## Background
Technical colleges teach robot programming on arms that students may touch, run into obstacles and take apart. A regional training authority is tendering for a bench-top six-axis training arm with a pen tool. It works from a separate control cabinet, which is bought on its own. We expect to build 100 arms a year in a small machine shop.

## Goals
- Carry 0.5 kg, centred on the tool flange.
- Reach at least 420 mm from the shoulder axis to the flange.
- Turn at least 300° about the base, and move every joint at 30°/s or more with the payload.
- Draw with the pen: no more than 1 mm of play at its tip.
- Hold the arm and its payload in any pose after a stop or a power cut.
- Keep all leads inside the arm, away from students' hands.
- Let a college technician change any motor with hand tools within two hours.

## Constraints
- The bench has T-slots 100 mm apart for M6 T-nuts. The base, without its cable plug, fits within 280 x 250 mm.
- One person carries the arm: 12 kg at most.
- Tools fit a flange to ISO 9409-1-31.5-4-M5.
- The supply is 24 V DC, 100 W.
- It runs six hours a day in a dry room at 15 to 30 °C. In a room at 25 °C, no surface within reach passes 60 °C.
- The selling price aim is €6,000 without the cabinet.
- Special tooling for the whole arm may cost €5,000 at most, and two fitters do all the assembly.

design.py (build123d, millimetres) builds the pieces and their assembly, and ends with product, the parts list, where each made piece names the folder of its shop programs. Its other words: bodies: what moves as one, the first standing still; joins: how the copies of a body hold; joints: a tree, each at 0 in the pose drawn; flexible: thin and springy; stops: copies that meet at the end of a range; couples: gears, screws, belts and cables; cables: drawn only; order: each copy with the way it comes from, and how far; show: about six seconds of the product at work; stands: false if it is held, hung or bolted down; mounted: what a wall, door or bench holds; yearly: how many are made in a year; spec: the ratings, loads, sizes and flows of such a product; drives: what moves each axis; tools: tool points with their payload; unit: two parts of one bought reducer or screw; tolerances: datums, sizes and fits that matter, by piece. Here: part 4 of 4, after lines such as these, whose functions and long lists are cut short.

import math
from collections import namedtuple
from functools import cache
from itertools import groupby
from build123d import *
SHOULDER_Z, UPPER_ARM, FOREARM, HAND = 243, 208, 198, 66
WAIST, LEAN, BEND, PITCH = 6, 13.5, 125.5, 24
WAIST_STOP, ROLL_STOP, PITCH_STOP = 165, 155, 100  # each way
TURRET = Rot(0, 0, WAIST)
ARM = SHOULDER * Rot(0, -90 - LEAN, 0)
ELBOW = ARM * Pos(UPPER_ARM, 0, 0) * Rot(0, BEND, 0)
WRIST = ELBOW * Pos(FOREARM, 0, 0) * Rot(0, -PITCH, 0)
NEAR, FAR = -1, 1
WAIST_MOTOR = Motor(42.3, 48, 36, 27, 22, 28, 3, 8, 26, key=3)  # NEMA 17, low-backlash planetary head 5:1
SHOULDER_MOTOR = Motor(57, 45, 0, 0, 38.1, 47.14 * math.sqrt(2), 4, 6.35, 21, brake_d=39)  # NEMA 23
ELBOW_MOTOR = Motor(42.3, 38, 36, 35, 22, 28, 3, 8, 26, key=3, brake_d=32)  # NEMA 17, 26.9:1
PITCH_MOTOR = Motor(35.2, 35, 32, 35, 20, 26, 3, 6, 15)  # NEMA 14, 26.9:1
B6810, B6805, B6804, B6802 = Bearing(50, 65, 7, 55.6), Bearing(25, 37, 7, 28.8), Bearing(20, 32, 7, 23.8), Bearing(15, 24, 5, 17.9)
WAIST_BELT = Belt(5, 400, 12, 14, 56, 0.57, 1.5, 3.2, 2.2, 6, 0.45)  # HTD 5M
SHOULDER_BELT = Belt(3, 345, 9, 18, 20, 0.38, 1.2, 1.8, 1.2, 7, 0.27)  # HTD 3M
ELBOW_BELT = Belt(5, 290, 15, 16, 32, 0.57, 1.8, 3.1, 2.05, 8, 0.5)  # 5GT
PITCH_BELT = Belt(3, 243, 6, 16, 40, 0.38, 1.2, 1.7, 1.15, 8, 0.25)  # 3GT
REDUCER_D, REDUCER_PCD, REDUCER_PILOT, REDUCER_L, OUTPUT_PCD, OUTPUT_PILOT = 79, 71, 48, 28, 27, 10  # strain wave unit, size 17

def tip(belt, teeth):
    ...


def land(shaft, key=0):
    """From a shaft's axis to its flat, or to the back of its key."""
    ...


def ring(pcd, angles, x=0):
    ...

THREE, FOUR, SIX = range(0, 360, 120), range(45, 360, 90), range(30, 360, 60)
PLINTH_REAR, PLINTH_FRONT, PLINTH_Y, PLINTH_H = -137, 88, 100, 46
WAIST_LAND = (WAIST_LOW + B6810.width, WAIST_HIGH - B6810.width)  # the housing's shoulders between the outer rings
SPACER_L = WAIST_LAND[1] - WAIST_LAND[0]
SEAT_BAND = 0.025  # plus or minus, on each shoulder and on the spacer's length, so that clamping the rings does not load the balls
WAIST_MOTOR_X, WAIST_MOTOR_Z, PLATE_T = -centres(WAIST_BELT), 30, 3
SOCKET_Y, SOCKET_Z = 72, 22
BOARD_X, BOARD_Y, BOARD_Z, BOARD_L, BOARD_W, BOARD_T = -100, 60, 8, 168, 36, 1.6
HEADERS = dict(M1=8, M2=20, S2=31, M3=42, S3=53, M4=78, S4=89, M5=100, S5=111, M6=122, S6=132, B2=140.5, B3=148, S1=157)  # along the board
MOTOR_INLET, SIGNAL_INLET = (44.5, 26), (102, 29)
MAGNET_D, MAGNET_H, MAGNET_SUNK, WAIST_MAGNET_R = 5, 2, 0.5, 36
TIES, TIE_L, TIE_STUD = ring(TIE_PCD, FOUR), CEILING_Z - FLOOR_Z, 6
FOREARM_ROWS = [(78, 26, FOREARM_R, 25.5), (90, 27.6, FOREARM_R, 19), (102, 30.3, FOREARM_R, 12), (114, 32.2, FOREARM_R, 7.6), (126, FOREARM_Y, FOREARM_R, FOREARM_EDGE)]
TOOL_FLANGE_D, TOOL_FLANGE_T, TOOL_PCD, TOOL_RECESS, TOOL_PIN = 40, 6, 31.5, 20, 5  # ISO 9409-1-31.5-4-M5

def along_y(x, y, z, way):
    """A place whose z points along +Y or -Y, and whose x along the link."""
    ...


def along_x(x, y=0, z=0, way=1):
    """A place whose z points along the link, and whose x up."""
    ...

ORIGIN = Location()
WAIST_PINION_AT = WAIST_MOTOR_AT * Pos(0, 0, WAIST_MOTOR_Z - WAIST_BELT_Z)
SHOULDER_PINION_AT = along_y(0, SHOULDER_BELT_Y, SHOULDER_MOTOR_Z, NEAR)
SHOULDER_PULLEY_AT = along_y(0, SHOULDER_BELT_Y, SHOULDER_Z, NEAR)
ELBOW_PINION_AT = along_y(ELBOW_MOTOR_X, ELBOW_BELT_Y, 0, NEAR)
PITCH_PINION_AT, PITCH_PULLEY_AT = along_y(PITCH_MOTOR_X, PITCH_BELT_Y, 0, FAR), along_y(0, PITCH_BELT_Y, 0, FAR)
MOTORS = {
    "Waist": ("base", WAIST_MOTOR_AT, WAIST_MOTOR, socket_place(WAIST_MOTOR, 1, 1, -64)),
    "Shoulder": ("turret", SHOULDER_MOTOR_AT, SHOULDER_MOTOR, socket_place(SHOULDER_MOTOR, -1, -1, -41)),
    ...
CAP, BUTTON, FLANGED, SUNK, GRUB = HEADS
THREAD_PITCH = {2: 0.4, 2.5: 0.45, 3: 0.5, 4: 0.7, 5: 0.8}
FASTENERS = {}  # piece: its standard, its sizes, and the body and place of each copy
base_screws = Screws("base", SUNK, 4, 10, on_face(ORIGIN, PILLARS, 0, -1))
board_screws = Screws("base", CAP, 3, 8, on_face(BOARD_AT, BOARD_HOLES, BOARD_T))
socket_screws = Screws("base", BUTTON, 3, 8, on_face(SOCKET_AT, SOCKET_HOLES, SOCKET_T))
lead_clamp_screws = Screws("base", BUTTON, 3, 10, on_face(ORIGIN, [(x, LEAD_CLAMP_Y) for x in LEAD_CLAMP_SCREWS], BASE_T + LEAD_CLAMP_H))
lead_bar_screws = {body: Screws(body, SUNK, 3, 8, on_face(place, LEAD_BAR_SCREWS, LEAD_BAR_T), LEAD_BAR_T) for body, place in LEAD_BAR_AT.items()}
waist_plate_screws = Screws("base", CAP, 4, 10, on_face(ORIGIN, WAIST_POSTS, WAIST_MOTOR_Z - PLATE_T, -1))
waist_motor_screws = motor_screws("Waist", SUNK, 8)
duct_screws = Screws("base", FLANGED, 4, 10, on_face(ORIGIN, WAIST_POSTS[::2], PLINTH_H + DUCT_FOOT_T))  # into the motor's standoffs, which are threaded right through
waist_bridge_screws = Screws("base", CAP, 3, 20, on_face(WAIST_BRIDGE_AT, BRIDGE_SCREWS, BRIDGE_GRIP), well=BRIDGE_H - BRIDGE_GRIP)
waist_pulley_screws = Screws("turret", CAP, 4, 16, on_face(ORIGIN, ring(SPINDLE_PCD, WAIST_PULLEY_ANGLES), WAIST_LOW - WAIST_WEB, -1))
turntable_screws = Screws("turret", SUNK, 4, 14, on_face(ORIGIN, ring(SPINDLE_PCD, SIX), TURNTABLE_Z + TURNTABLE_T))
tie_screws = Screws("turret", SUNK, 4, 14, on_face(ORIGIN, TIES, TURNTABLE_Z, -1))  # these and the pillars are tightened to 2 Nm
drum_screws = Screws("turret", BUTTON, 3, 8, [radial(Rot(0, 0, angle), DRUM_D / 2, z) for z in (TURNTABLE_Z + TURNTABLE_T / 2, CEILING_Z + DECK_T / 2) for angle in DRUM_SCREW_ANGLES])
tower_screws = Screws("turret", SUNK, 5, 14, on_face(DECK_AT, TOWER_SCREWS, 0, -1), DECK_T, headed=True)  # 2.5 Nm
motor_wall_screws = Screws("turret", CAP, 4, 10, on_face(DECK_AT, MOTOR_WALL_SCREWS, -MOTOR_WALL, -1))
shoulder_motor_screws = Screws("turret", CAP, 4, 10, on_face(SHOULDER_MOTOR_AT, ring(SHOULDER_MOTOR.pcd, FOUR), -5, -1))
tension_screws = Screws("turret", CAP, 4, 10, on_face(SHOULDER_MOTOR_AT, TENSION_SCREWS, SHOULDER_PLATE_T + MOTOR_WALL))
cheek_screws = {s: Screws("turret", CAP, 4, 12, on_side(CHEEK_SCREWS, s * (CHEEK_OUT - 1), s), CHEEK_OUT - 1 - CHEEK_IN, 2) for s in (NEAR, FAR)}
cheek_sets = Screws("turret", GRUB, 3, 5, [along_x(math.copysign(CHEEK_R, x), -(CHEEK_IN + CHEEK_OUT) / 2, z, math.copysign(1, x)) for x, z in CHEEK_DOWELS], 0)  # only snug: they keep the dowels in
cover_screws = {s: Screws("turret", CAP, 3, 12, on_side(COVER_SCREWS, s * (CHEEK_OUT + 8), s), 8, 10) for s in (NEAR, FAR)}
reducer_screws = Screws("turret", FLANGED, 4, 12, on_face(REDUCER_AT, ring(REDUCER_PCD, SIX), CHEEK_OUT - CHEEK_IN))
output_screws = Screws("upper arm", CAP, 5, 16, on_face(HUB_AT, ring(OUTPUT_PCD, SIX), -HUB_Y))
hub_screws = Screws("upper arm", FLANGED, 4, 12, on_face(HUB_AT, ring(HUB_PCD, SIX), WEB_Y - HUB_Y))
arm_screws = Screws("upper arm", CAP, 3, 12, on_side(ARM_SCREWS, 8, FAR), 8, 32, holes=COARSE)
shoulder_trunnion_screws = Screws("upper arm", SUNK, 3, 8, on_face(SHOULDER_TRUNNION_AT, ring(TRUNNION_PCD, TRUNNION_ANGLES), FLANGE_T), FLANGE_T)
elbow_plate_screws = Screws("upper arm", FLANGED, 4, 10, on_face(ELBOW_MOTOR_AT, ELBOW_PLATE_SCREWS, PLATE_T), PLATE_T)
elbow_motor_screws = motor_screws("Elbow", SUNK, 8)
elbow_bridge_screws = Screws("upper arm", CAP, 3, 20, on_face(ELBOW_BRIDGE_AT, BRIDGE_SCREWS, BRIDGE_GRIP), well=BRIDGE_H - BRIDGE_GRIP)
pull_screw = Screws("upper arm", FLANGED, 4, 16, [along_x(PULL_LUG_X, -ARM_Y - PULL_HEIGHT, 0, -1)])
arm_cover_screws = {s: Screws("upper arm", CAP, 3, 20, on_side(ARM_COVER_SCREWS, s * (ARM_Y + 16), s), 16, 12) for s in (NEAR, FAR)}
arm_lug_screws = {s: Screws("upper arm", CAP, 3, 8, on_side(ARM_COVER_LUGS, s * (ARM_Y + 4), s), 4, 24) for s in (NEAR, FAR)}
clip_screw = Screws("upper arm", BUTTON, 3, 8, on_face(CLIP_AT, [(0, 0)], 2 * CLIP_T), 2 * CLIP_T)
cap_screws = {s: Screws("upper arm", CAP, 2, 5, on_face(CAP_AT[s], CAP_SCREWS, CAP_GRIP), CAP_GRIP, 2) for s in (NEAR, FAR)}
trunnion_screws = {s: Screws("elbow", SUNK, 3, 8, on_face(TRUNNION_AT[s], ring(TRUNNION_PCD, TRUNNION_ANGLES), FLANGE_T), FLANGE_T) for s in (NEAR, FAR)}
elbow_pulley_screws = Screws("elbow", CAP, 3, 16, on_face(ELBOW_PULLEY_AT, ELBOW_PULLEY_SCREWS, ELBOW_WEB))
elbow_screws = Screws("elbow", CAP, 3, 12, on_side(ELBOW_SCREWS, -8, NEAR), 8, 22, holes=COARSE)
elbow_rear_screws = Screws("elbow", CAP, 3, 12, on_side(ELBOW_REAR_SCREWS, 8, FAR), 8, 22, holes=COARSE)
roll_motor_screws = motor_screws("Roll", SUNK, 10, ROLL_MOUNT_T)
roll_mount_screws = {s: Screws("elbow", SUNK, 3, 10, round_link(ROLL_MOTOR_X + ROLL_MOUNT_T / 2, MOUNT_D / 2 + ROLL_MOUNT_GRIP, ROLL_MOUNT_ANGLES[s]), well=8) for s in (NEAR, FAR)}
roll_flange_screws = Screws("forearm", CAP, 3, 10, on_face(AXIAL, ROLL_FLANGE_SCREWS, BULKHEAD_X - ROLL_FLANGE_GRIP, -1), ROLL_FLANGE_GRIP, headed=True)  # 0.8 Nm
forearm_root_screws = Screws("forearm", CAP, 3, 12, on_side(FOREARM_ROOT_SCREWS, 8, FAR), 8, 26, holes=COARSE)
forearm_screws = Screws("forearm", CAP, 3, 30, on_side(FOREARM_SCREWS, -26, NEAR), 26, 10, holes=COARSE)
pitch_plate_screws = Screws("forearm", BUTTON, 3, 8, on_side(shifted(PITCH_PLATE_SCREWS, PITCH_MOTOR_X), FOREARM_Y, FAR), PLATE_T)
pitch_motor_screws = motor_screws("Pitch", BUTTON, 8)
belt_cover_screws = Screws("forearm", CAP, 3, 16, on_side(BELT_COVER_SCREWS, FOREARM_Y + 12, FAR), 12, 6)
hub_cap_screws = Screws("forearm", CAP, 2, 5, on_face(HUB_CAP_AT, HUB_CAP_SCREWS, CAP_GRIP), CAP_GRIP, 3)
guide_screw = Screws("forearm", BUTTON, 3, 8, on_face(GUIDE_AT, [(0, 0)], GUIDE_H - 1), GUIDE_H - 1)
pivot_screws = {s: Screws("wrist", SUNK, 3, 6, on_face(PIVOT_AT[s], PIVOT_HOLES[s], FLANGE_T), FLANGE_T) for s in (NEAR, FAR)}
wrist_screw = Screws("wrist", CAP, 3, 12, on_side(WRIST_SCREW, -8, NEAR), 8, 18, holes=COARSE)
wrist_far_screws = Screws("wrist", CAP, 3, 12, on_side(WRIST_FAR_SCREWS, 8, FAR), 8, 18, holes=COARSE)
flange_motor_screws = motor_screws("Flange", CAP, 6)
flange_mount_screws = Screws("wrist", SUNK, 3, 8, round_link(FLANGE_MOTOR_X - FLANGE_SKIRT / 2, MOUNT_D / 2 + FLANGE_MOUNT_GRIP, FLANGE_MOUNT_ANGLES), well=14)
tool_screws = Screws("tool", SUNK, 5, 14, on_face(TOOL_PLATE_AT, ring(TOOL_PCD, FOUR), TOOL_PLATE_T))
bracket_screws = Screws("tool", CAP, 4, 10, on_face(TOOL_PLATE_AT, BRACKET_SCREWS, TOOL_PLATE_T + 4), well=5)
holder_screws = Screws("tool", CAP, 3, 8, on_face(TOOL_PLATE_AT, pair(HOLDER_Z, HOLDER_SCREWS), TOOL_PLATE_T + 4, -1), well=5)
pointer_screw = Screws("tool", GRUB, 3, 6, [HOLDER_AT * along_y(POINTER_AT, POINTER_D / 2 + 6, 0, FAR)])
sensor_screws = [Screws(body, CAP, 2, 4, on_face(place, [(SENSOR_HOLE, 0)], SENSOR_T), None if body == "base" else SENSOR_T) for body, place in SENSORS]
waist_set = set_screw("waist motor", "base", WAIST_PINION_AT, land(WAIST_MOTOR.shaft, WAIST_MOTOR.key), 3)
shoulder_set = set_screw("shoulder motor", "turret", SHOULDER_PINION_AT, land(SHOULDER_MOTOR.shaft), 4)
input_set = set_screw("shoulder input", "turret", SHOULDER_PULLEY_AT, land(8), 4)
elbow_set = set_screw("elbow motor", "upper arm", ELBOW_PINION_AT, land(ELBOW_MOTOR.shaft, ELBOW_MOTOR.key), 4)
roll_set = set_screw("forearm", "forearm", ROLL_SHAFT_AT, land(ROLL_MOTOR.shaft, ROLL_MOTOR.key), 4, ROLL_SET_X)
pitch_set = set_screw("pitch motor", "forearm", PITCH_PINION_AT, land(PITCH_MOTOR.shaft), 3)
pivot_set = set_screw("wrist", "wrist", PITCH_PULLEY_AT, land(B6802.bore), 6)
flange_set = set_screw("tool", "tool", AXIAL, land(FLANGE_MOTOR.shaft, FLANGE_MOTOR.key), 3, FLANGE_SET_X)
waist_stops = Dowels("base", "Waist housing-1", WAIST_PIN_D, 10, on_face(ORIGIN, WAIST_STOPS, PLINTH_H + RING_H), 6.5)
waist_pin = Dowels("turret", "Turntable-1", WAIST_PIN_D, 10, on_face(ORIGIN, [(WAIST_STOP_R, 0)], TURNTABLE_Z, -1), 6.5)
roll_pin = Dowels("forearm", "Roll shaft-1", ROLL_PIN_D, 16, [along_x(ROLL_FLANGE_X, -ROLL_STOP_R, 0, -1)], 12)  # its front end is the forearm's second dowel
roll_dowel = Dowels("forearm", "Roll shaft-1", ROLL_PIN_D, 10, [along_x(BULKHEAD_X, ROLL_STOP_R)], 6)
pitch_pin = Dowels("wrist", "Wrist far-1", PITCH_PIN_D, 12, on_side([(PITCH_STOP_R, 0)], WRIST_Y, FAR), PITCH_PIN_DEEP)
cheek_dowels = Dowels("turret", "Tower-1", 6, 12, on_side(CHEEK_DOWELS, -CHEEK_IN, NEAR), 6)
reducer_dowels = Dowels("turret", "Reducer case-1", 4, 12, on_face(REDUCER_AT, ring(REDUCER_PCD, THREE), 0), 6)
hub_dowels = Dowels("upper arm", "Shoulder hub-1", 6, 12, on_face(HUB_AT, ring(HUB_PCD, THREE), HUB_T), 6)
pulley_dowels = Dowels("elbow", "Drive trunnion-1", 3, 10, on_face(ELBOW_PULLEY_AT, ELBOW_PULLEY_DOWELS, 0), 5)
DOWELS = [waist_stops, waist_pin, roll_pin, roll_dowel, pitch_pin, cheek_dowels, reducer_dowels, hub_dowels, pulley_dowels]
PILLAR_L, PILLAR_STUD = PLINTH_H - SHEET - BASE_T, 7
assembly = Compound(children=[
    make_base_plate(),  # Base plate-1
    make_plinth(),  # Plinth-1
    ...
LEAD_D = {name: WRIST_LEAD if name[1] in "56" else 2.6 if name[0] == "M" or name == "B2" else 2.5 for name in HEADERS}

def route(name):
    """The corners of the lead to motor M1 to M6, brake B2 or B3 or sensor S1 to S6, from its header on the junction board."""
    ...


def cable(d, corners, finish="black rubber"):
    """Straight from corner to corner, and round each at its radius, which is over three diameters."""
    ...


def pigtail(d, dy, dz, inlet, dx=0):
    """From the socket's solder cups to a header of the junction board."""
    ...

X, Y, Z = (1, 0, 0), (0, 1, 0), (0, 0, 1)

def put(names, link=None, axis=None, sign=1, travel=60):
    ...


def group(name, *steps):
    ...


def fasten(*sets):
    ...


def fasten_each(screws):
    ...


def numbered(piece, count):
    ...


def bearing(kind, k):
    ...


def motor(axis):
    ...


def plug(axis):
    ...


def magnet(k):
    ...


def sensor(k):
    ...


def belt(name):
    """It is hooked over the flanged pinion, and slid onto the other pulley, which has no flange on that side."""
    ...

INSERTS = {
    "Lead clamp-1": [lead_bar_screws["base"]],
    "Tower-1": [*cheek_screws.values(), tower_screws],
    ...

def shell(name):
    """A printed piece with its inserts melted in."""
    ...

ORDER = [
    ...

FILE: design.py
    group("turret", *shell("Tower-1"), *fasten(cheek_dowels), put("@deck", "turret", Z, -1), *fasten(tower_screws), put("Motor wall-1", "turret", Z, -1), *fasten(motor_wall_screws),
          put("@shoulder motor", "turret", Y, FAR, 40), *fasten(tension_screws), put("@drive cheek", "turret", Y, NEAR, 90), *fasten(cheek_screws[NEAR]), *fasten_each(cheek_sets), belt("Shoulder"),
          put("@arm near", "turret", Y, FAR, 100), *fasten(hub_screws), put("@elbow", "turret", Y, FAR, 100), put("@arm far", "turret", Y), *fasten(arm_screws),
          put("@bearing cheek", "turret", Y), *fasten(cheek_screws[FAR]), put("Elbow pulley-1", "turret", Y, NEAR), *fasten(elbow_pulley_screws),
          put("Elbow lead plug-1", "turret", Y, FAR, 15), put("Lead clip-1", "turret", Y, FAR, 15), *fasten(clip_screw),
          put("Shoulder lead plug-1", "turret", Y, FAR, 15), put("Lead bar-2", "turret", Y, FAR, 15), *fasten(lead_bar_screws["turret"]),
          put(numbered("Tie pillar", 4), "turret", Z, -1, 15), put("Drum-1", "turret", Z, -1, 110), put("@turntable", "turret", Z, -1), *fasten(tie_screws), *fasten_each(drum_screws)),
    # Both waist bearings are pressed into the bare housing by their outer rings; the spindle slides through them later.
    group("waist housing", put("Waist housing-1"), put(bearing("Waist", 1), "base", Z, -1, 15), put("Spindle spacer-1", "base", Z, 1, 30), put(bearing("Waist", 2), "base", Z, 1, 15), *fasten(waist_stops)),
    group("waist pulley", put("Waist pulley-1"), magnet(0)),
    group("lead clamp", *shell("Lead clamp-1")),
    group("floor", put("Base plate-1"), put(numbered("Board standoff", 4), "base", Z, -1), put("Junction board-1", "base", Z), *fasten(board_screws),
          *sensor(0), put("@lead clamp", "base", Z), *fasten(lead_clamp_screws)),
    *[group(f"arm cover {k}", *shell(f"Arm cover-{k}"), put(f"Elbow cap-{k}", "upper arm", Y, s), *fasten(cap_screws[s])) for k, s in ((1, NEAR), (2, FAR))],
    group("pen holder", put("Pen holder-1"), put("Tool bracket-1", "tool", X, NEAR), *fasten(holder_screws), put("Pointer-1", "tool", Z, 1, 40), *fasten(pointer_screw),
          put("Pen-1", "tool", Z, -1), put("Thumb screw-1", "tool", X)),
    put("Plinth-1"), put(numbered("Motor standoff", 4), "base", Z), put("Plinth grommet-1", "base", Z), put("@waist housing", "base", Z), put(numbered("Pillar", 4), "base", Z, -1),
    put(numbered("Socket nut", 4), "base", X, FAR, 10), put("Socket-1", "base", X, NEAR), *fasten(socket_screws), put("Waist motor plate-1", "base", Z, -1), *fasten(waist_plate_screws),
    put(motor("Waist"), "base", Z), *fasten(waist_motor_screws), put("Drive pulley-1", "base", Z, -1), {"put": waist_set.names, "path": [[0, 10, 0], [0, 10, -40]]}, plug("Waist"),
    put("Waist duct-1", "base", Z), *fasten(duct_screws),
    put("@turret", "base", Z), put("@waist pulley", "base", Z, -1), *fasten(waist_pulley_screws), belt("Waist"),
    put("@waist bridge", "base", Z, -1), *fasten(waist_bridge_screws), put("@floor", "base", Z, -1), *fasten(base_screws), put("Lead bar-1", "base", Z, -1), *fasten(lead_bar_screws["base"]),
    *[step for k, s in ((1, NEAR), (2, FAR)) for step in (put(f"Shoulder cover-{k}", "turret", Y, s), put(f"@arm cover {k}", "turret", Y, s),
                                                          *fasten(cover_screws[s], arm_cover_screws[s], arm_lug_screws[s]))],
    put("Tool plate-1", "tool", X), *fasten(tool_screws), put("@pen holder", "tool", X), *fasten(bracket_screws), put(numbered("Blanking plug", 4), "base", Z, 1, 8), put("Plug-1", "base", X, NEAR),
]


# ================================================================ product
YELLOW, BRIGHT, BLACK = "#dfae5c paint", "clear anodised aluminium", "black anodised"
BAR, PLATE = "aluminium 6061-T6", "aluminium 5052-H32"


def made(material, finish, *names):
    return {name: {"folder": name.lower().replace(" ", "_"), "material": material, "finish": finish} for name in names}


def thread(d, start, end, male=False, pitch=None):
    return {"male": male, "d": d, "pitch": pitch or THREAD_PITCH[d], "from": list(start), "to": list(end)}


def bought(name, material, finish, grams, *threads):
    return {"bought": name, "material": material, "finish": finish, "grams": grams} | ({"threads": list(threads)} if threads else {})


def bought_motor(axis, name, grams):
    m = MOTORS[axis][2]
    holes = [thread(m.screw, (x, y, 0), (x, y, -7)) for x, y in ring(m.pcd, FOUR) if m.head_l]
    shaft = round(m.shaft**2 * (m.reach + 10) * 0.006)
    return {f"{axis} motor": bought(name, "steel", "black paint", grams - shaft, *holes), f"{axis} motor shaft": bought(name, "steel", "steel", shaft)}


def bought_pulley(name, belt, teeth, bore, grams, key=0):
    hub = f"bore {bore:g} with keyway" if key else f"D-bore {bore:g}"
    return bought(f"timing pulley {name}, {teeth} teeth, {hub}", "aluminium", "aluminium", grams, thread(3, (tip(belt, teeth), 0, 0), (land(bore, key), 0, 0)))


def bought_spacer(length, stud, grams):
    return bought(f"hexagon spacer M4 x {length}, male and female", "steel", "zinc steel", grams, thread(4, (0, 0, 0), (0, 0, 10)), thread(4, (0, 0, length), (0, 0, length + stud), True))


def bought_fastener(standard, d, length):
    if standard == FLANGED:
        return bought(f"flange button screw ISO 7380-2 M{d} x {length}", "steel", "blackened steel", 1.8, thread(d, (0, 0, 0), (0, 0, -length), True))
    if standard == "HEADED":
        return bought(f"headed heat-set insert M{d} x {length}, knurled", "brass", "brass", {3: 0.35, 5: 1.2}[d], thread(d, (0, 0, 0), (0, 0, -length)))
    if standard == "ISO2338":
        return {"bought": f"{standard} {d}x{length}"}
    return {"bought": f"{standard} M{d:g}x{length}"} | ({} if standard == "INSERT" else {"finish": "blackened steel"})


def hinge(name, on_body, moves, place, limits=None):
    joint = {"name": name, "type": "hinge", "on": on_body, "moves": moves, "at": place.position, "axis": Plane(place).z_dir}
    return joint | {"range": limits} if limits else joint


REDUCER = "strain wave reducer, size 17, 50:1, with input shaft, dowel holes and crossed-roller output bearing, 16 Nm rated, 34 Nm peak"
WAIST_BEARING = "ball bearing 6810-2RS, 50 x 65 x 7"
BODIES = {
    "base": ["Base plate-1"],
    "turret": ["Waist pulley-1", "Spindle-1", "Spindle spacer-1", "Turntable-1", "Drum-1", "Deck-1", "Deck edging-1", "Tower-1", "Motor wall-1", "Shoulder motor plate-1", "Shoulder motor-1", "Shoulder belt-1", "Drive cheek-1",
               "Bearing cheek-1", "Lead bar-2", "Reducer case-1", *numbered("Tie pillar", 4), *numbered("Shoulder cover", 2), *numbered("Waist inner ring", 2), "Arm outer ring-1", "Motor plug-2", "Sensor board-2", "Magnet-1"],
    "upper arm": ["Flexspline-1", "Shoulder hub-1", "Upper arm near-1", "Upper arm far-1", *numbered("Arm cover", 2), *numbered("Elbow cap", 2), "Elbow motor plate-1", "Elbow motor-1",
                  "Elbow belt-1", "Pinion bridge-2", "Pinion outer ring-2", "Cable trunnion-1", "Shoulder lead plug-1", "Lead clip-1", "Arm inner ring-1", "Arm outer ring-2", "Arm outer ring-3", "Motor plug-3", "Sensor board-3", "Magnet-2"],
    "elbow": ["Elbow near-1", "Elbow far-1", "Cable trunnion-2", "Elbow lead plug-1", "Drive trunnion-1", "Elbow pulley-1", "Roll motor plate-1", "Roll motor-1", "Arm inner ring-2", "Arm inner ring-3",
              *numbered("Roll outer ring", 2), "Motor plug-4", "Sensor board-4", "Magnet-3"],
    "forearm": ["Roll motor shaft-1", "Roll shaft-1", "Window edging-1", "Lead plug-1", "Circlip-1", "Forearm near-1", "Forearm far-1", "Belt cover-1", "Hub cap-1", "Wrist grommet-1", "Lead guide-1", "Pitch motor plate-1",
                "Pitch motor-1", "Pitch belt-1", *numbered("Roll inner ring", 2), *numbered("Wrist outer ring", 2), "Motor plug-5", "Sensor board-5", "Magnet-4"],
    "wrist": ["Wrist near-1", "Wrist far-1", "Pitch pulley-1", "Cable pivot-1", "Lead bush-1", "Drive pivot-1", "Flange motor plate-1", "Flange motor-1", *numbered("Wrist inner ring", 2), "Wrist outer ring-3",
              "Motor plug-6", "Sensor board-6", "Magnet-5"],
    "tool": ["Flange motor shaft-1", "Tool flange-1", "Retaining ring-1", "Wrist inner ring-3", "Tool dowel-1", "Tool plate-1", "Tool bracket-1", "Pen holder-1", "Pointer-1", "Pen-1", "Thumb screw-1", "Magnet-6"],
    "waist motor": ["Waist motor shaft-1", "Drive pulley-1", "Pinion inner ring-1"],
    "shoulder motor": ["Shoulder motor shaft-1", "Shoulder motor pulley-1"],
    "shoulder input": ["Wave generator-1", "Shoulder pulley-1"],
    "elbow motor": ["Elbow motor shaft-1", "Elbow motor pulley-1", "Pinion inner ring-2"],
    "pitch motor": ["Pitch motor shaft-1", "Pitch motor pulley-1"],
}

product = {
    "name": "Six-axis training robot arm",
    "yearly": 100,
    "pieces": {
        **made("steel DC01", "black powder paint", "Plinth"),
        **made(PLATE, "aluminium", "Base plate", "Turntable", "Motor wall", "Waist motor plate", "Shoulder motor plate", "Elbow motor plate", "Pitch motor plate"),
        **made(BAR, "aluminium", "Pinion bridge", "Roll motor plate", "Flange motor plate"),
        **made(BAR, BRIGHT, "Waist housing", "Spindle", "Spindle spacer", "Waist pulley", "Shoulder hub", "Cable trunnion", "Drive trunnion", "Elbow pulley", "Roll shaft", "Cable pivot", "Drive pivot", "Pointer"),
        **made(BAR, "dark grey anodised", "Tool plate"),
        **made(BAR, BLACK, "Tool flange", "Pen holder"),
        **made(BAR, "white paint", "Drum"),
        **made(PLATE, "white paint", "Deck"),
        **made("PA12", "white paint", "Tower"),
        **made("PA12", YELLOW, "Drive cheek", "Bearing cheek", "Shoulder cover", "Upper arm near", "Upper arm far", "Arm cover", "Elbow cap", "Elbow near", "Elbow far", "Forearm near",
               "Forearm far", "Belt cover", "Hub cap", "Wrist near", "Wrist far", "Tool bracket"),
        **made("PA12", "white plastic", "Lead guide", "Lead clamp", "Lead bar"),
        **made("PA12", "black plastic", "Waist duct"),
        **made("FR4", "green", "Junction board", "Sensor board"),
        **bought_motor("Waist", "stepper gear motor NEMA 17 x 48, planetary 5:1, backlash 6 arcmin at most, 24 V 1.7 A, 2.3 Nm at the output", 560),
        **bought_motor("Shoulder", "stepper motor NEMA 23 x 45, 24 V 2 A, 0.8 Nm, with power-off brake 24 V 0.25 A, 0.32 Nm", 670),
        **bought_motor("Elbow", "stepper gear motor NEMA 17 x 38, planetary 26.9:1, 24 V 1.1 A, 1.65 ohm, 5 Nm at the output, with power-off brake 24 V 0.2 A, 0.14 Nm", 590),
        **bought_motor("Roll", "stepper gear motor NEMA 17 x 33, detent 12 mNm at least, planetary 50:1, backlash 6 arcmin at most, 24 V 0.4 A, 3 Nm at the output", 450),
        **bought_motor("Pitch", "stepper gear motor NEMA 14 x 35, detent 10 mNm at least, planetary 26.9:1, 24 V 0.3 A, 0.93 Nm at the output", 340),
        **bought_motor("Flange", "stepper gear motor NEMA 11 x 28, planetary 25:1, backlash 6 arcmin at most, 24 V 0.5 A, 0.9 Nm at the output", 190),
        "Reducer case": bought(REDUCER, "steel", "steel", 430, *[thread(4, (x, y, 0), (x, y, -8)) for x, y in ring(REDUCER_PCD, SIX)]),
        "Flexspline": bought(REDUCER, "steel", "steel", 180, *[thread(5, (x, y, -REDUCER_L), (x, y, 9 - REDUCER_L)) for x, y in ring(OUTPUT_PCD, SIX)]),
        "Wave generator": bought(REDUCER, "steel", "steel", 70),
        "Drive pulley": bought_pulley("HTD 5M", WAIST_BELT, WAIST_BELT.small, WAIST_MOTOR.shaft, 11, WAIST_MOTOR.key),
        "Elbow motor pulley": bought_pulley("5GT", ELBOW_BELT, ELBOW_BELT.small, ELBOW_MOTOR.shaft, 17, ELBOW_MOTOR.key),
        "Shoulder motor pulley": bought_pulley("HTD 3M", SHOULDER_BELT, SHOULDER_BELT.small, SHOULDER_MOTOR.shaft, 7),
        "Shoulder pulley": bought_pulley("HTD 3M", SHOULDER_BELT, SHOULDER_BELT.large, 8, 7),
        "Pitch motor pulley": bought_pulley("3GT", PITCH_BELT, PITCH_BELT.small, PITCH_MOTOR.shaft, 3),
        "Pitch pulley": bought_pulley("3GT", PITCH_BELT, PITCH_BELT.large, B6802.bore, 21),
        "Waist belt": bought("timing belt HTD 400-5M-12", "rubber", "black rubber", 18),
        "Shoulder belt": bought("timing belt HTD 345-3M-9", "rubber", "black rubber", 8),
        "Elbow belt": bought("timing belt 290-5GT-15, 420 N working tension", "rubber", "black rubber", 17),
        "Pitch belt": bought("timing belt 243-3GT-6, 120 N working tension", "rubber", "black rubber", 4),
        "Waist inner ring": bought(WAIST_BEARING, "steel", "steel", 22),
        "Waist outer ring": bought(WAIST_BEARING, "steel", "steel", 30),
        **{f"{kind} {part} ring": {"bought": f"BEARING {number}"} for kind, number in (("Arm", 6805), ("Roll", 6804), ("Wrist", 6802), ("Pinion", 688)) for part in ("inner", "outer")},
        "Circlip": bought("circlip DIN 471 20 x 1.2", "spring steel", "blackened steel", 1.3) | {"flexible": True},
        "Retaining ring": bought("spiral retaining ring 15 x 1, without lugs", "spring steel", "steel", 0.6) | {"flexible": True},
        "Pillar": bought_spacer(PILLAR_L, PILLAR_STUD, 12),
        "Tie pillar": bought_spacer(TIE_L, TIE_STUD, 29),
        "Blanking plug": bought("rubber blanking plug 12", "rubber", "black rubber", 0.5),
        "Motor standoff": {"bought": f"STANDOFF M4x{PLINTH_H - WAIST_MOTOR_Z}"},
        "Board standoff": {"bought": f"STANDOFF M3x{BOARD_Z}"},
        "Socket": bought("box-mount socket MS3112E18-32P, 32 poles, 7.5 A, keyed", "aluminium", "black paint", 20),
        "Socket nut": {"bought": "CLINCH M3"},
        "Plug": bought("bayonet cable plug MS3116E18-32S, 32 poles, 7.5 A, keyed", "aluminium", "black paint", 42),
        "Motor plug": bought("plug JST PHR-4, 2 A, keyed", "PA6", "black plastic", 0.3),
        "Plinth grommet": bought("split rubber grommet 5 x 12", "rubber", "black rubber", 0.8),
        "Wrist grommet": bought("split rubber grommet 8 x 12", "rubber", "black rubber", 0.8),
        "Lead bush": bought("split flanged nylon bush 9.5 x 11.5 x 10", "PA6", "white plastic", 0.4),
        "Lead plug": bought("split rubber sealing insert 4.4 x 16.5 x 8, 40 Shore A", "rubber", "black rubber", 1.9),
        "Shoulder lead plug": bought("split rubber sealing insert 7.5 x 21.5 x 6, 40 Shore A", "rubber", "black rubber", 2.3),
        "Elbow lead plug": bought("split rubber sealing insert 6 x 21.5 x 6, 40 Shore A", "rubber", "black rubber", 2.4),
        "Lead clip": bought("nylon P-clip 6, for M3", "PA6", "black plastic", 0.5),
        "Deck edging": bought("rubber edge strip, U section, for a wall of 6", "rubber", "black rubber", 1),
        "Window edging": bought("rubber edge strip, U section, for a wall of 2.5", "rubber", "black rubber", 0.3),
        "Magnet": {"bought": f"MAGNET {MAGNET_D}x{MAGNET_H}"},
        "Tool dowel": {"bought": f"ISO2338 {TOOL_PIN}x10"},
        "Thumb screw": bought("knurled thumb screw M4 x 16", "steel", "blackened steel", 5, thread(4, (0, 0, 0), (0, 0, -16), True)),
        "Pen": bought("felt pen with cap", "PP", "#1c3a94 plastic", 7),
        **{piece: bought_fastener(*sizes) for piece, (sizes, _) in FASTENERS.items()},
    },
    "bodies": {body: names + [f"{piece}-{k + 1}" for piece, (_, places) in FASTENERS.items() for k, (owner, _) in enumerate(places) if owner == body] for body, names in BODIES.items()},
    "joins": [
        # The inserts are melted in
        *[[insert, host, "press"] for host, sets in INSERTS.items() for s in sets for insert in s.inserts],
        # Nuts and standoffs are clinched: the sheet flows into their undercuts
        *[[name, "Base plate-1", "press"] for name in numbered("Board standoff", 4)],
        *[[name, "Plinth-1", "press"] for name in numbered("Motor standoff", 4) + numbered("Socket nut", 4)],
        # The plug locks by a bayonet ring, and the motor plugs by their detents
        ["Plug-1", "Socket-1", "press"],
        *[[f"Motor plug-{k + 1}", f"{axis} motor-1", "press"] for k, axis in enumerate(MOTORS)],
        *[[f"Magnet-{k + 1}", host, "glue"] for k, host in enumerate(("Waist pulley-1", "Upper arm far-1", "Elbow far-1", "Roll shaft-1", "Wrist far-1", "Tool flange-1"))],
        *[[name, "Waist housing-1", "press"] for name in numbered("Waist outer ring", 2)],
        *[[f"Pinion outer ring-{k}", f"Pinion bridge-{k}", "press"] for k in (1, 2)],
        *[[name, dowels.host, "press"] for dowels in DOWELS for name in dowels.names],
        ["Lead bush-1", "Cable pivot-1", "press"],
        ["Lead plug-1", "Roll shaft-1", "press"],
        ["Shoulder lead plug-1", "Cable trunnion-1", "press"],
        ["Elbow lead plug-1", "Cable trunnion-2", "press"],
        ["Tool dowel-1", "Tool flange-1", "press"],
    ],
    "joints": [
        hinge("waist", "base", "turret", ORIGIN, [-WAIST_STOP - WAIST, WAIST_STOP - WAIST]),
        hinge("shoulder", "turret", "upper arm", ARM * along_y(0, 0, 0, FAR), [-60 + LEAN, 90 + LEAN]),
        hinge("elbow", "upper arm", "elbow", ELBOW * along_y(0, 0, 0, FAR), [-28 - BEND, 132 - BEND]),
        hinge("roll", "elbow", "forearm", ELBOW * along_x(FOREARM_ROWS[0][0]), [-ROLL_STOP, ROLL_STOP]),
        hinge("pitch", "forearm", "wrist", WRIST * along_y(0, 0, 0, FAR), [PITCH - PITCH_STOP, PITCH + PITCH_STOP]),
        hinge("flange", "wrist", "tool", WRIST * along_x(HAND), [-180, 180]),
        hinge("waist motor", "base", "waist motor", WAIST_PINION_AT * Rot(180, 0, 0)),
        hinge("shoulder input", "turret", "shoulder input", TURRET * SHOULDER_PULLEY_AT * Rot(180, 0, 0)),
        hinge("shoulder motor", "turret", "shoulder motor", TURRET * SHOULDER_PINION_AT * Rot(180, 0, 0)),
        hinge("elbow motor", "upper arm", "elbow motor", ARM * ELBOW_PINION_AT * Rot(180, 0, 0)),
        hinge("pitch motor", "forearm", "pitch motor", ELBOW * PITCH_PINION_AT),
    ],
    "stops": [
        *[{"joint": "waist", "at": s * WAIST_STOP - WAIST, "between": [waist_pin.names[0], stop]} for s, stop in zip((1, -1), waist_stops.names)],
        *[{"joint": "roll", "at": s * ROLL_STOP, "between": [roll_pin.names[0], "Elbow far-1"]} for s in (1, -1)],
        *[{"joint": "pitch", "at": PITCH + s * PITCH_STOP, "between": [pitch_pin.names[0], "Forearm far-1"]} for s in (1, -1)],
    ],
    "couples": [
        {"follows": "waist motor", "drive": "waist", "between": ["Drive pulley-1", "Waist pulley-1"], "belt": "Waist belt-1"},
        {"follows": "shoulder input", "drive": "shoulder", "ratio": -50, "between": ["Wave generator-1", "Flexspline-1"], "unit": True},
        {"follows": "shoulder motor", "drive": "shoulder input", "between": ["Shoulder motor pulley-1", "Shoulder pulley-1"], "belt": "Shoulder belt-1"},
        {"follows": "elbow motor", "drive": "elbow", "between": ["Elbow motor pulley-1", "Elbow pulley-1"], "belt": "Elbow belt-1"},
        {"follows": "pitch motor", "drive": "pitch", "between": ["Pitch motor pulley-1", "Pitch pulley-1"], "belt": "Pitch belt-1"},
    ],
    "drives": [
        {"joint": "waist", "by": motor("Waist"), "rated": 6, "peak": 9, "speed": 60, "brake": False},  # 5 x 4
        {"joint": "shoulder", "by": motor("Shoulder"), "rated": 15, "peak": 30, "speed": 40, "brake": True},  # 1.11 x 50: the motor stalls at 31 Nm, the brake holds 18
        {"joint": "elbow", "by": motor("Elbow"), "rated": 6, "peak": 9.5, "speed": 50, "brake": True},  # 26.9 x 2: the brake holds 7.5 Nm
        {"joint": "roll", "by": motor("Roll"), "rated": 1.5, "peak": 2.8, "speed": 90, "brake": False},  # 50: without current the detent alone holds 0.6 Nm
        {"joint": "pitch", "by": motor("Pitch"), "rated": 1.2, "peak": 2.2, "speed": 90, "brake": False},  # 26.9 x 2.5: without current the detent alone holds 0.67 Nm
        {"joint": "flange", "by": motor("Flange"), "rated": 0.7, "peak": 0.9, "speed": 120, "brake": False},  # 25
    ],
    "tools": [{"on": "Tool flange-1", "at": (WRIST * Pos(HAND, 0, 0)).position, "payload_kg": 0.5}],
    # The controller is a cabinet of its own: a 24 V 320 W supply, six chopper drivers, a brake output, and a stop button whose relay cuts both.
    # All comes through the 32-pole socket (7.5 A a pole): 24 motor lines, the switched 24 V, 0 V and six home inputs.
    # Motor rail: 24 V from the drivers, 6 A at most in all. Plugs and 0.14 mm2 leads bear 2 A a line, the wrist's thin leads 1 A.
    #   driver 1, 1.7 A: lead M1 to the waist motor      driver 4, 0.4 A: lead M4 to the roll motor
    #   driver 2, 2.0 A: lead M2 to the shoulder motor   driver 5, 0.3 A: lead M5 to the pitch motor
    #   driver 3, 1.1 A: lead M3 to the elbow motor      driver 6, 0.5 A: lead M6 to the flange motor
    # Brake rail: from the brake output, which comes on only once the drivers hold. It gives 24 V 0.5 A for 0.3 s to release the brakes, and then 12 V
    # to keep them off, at a quarter of the heat. On a stop or a power cut the springs apply both brakes; roll and pitch rest on detent alone, and the flange on its gearing.
    #   leads B2 (0.25 A) and B3 (0.2 A) to the shoulder's and the elbow's brake, with a suppressor diode on the junction board
    # Sensor rail: 5 V 30 mA from the junction board's regulator, behind a 0.1 A resettable fuse on the brake rail.
    #   home inputs 1 to 6: leads S1 to S6 (0 V, signal, 5 V) to the Hall switch of that axis.
    # The steppers run open loop, and at half current at rest: there are no encoders or fans. From any pose each axis seeks the end of its range
    # at which its switch lies. The flange has no lead through it, and may turn either way to its switch.
    # Each lead ends in a keyed JST or Micro-Fit plug; only those at the motors are pieces
    "cables": [
        *[cable(LEAD_D[name], route(name)) for name in HEADERS],
        *[pigtail(4.5, dy, dz, MOTOR_INLET, dx) for dy, dz, dx in ((4, 3, -12), (0, -4, 0), (-4, 3, 12))],
        pigtail(3.5, -6, -3, SIGNAL_INLET),
        cable(12, [("base", PLINTH_REAR - 37, SOCKET_Y, SOCKET_Z), ("base", -200, SOCKET_Y, SOCKET_Z), ("base", -305, 90, 24), ("base", -322, 55, 6)]),
    ],
    "order": ORDER,
    "tolerances": {
        "Waist housing": {"features": [{"at": [0, B6810.outside / 2 - 1.5, z], "place": SEAT_BAND} for z in WAIST_LAND]},
        "Spindle spacer": {"features": [{"at": [0, B6810.bore / 2 + 1.5, SPACER_L], "place": SEAT_BAND}]},
        "together": [["Drive trunnion", "Elbow pulley"], ["Shoulder hub", "Upper arm near"]],  # each pair is screwed together to ream its dowel holes, and stays a pair
    },
    "show": [
        {"move": {"waist": -30, "shoulder": 75, "elbow": -28, "pitch": -45}, "seconds": 1.9},
        {"move": {"waist": 0}, "seconds": 0.6},
        {"move": {"shoulder": 85, "elbow": -57, "pitch": -26}, "seconds": 0.7},
        {"move": {"waist": 45, "shoulder": 35, "elbow": -50, "roll": 80, "pitch": 45, "flange": -120}, "seconds": 1.4},
        {"move": {"waist": 0, "shoulder": 0, "elbow": 0, "roll": 0, "pitch": 0, "flange": 0}, "seconds": 1.4},
    ],
    "stands": False,
    "mounted": ["Base plate-1"],
    "spec": {"grams": 8700, "volts": 24, "watts": 100, "mates": [["Tool flange-1", "PCD 31.5"]]},
}
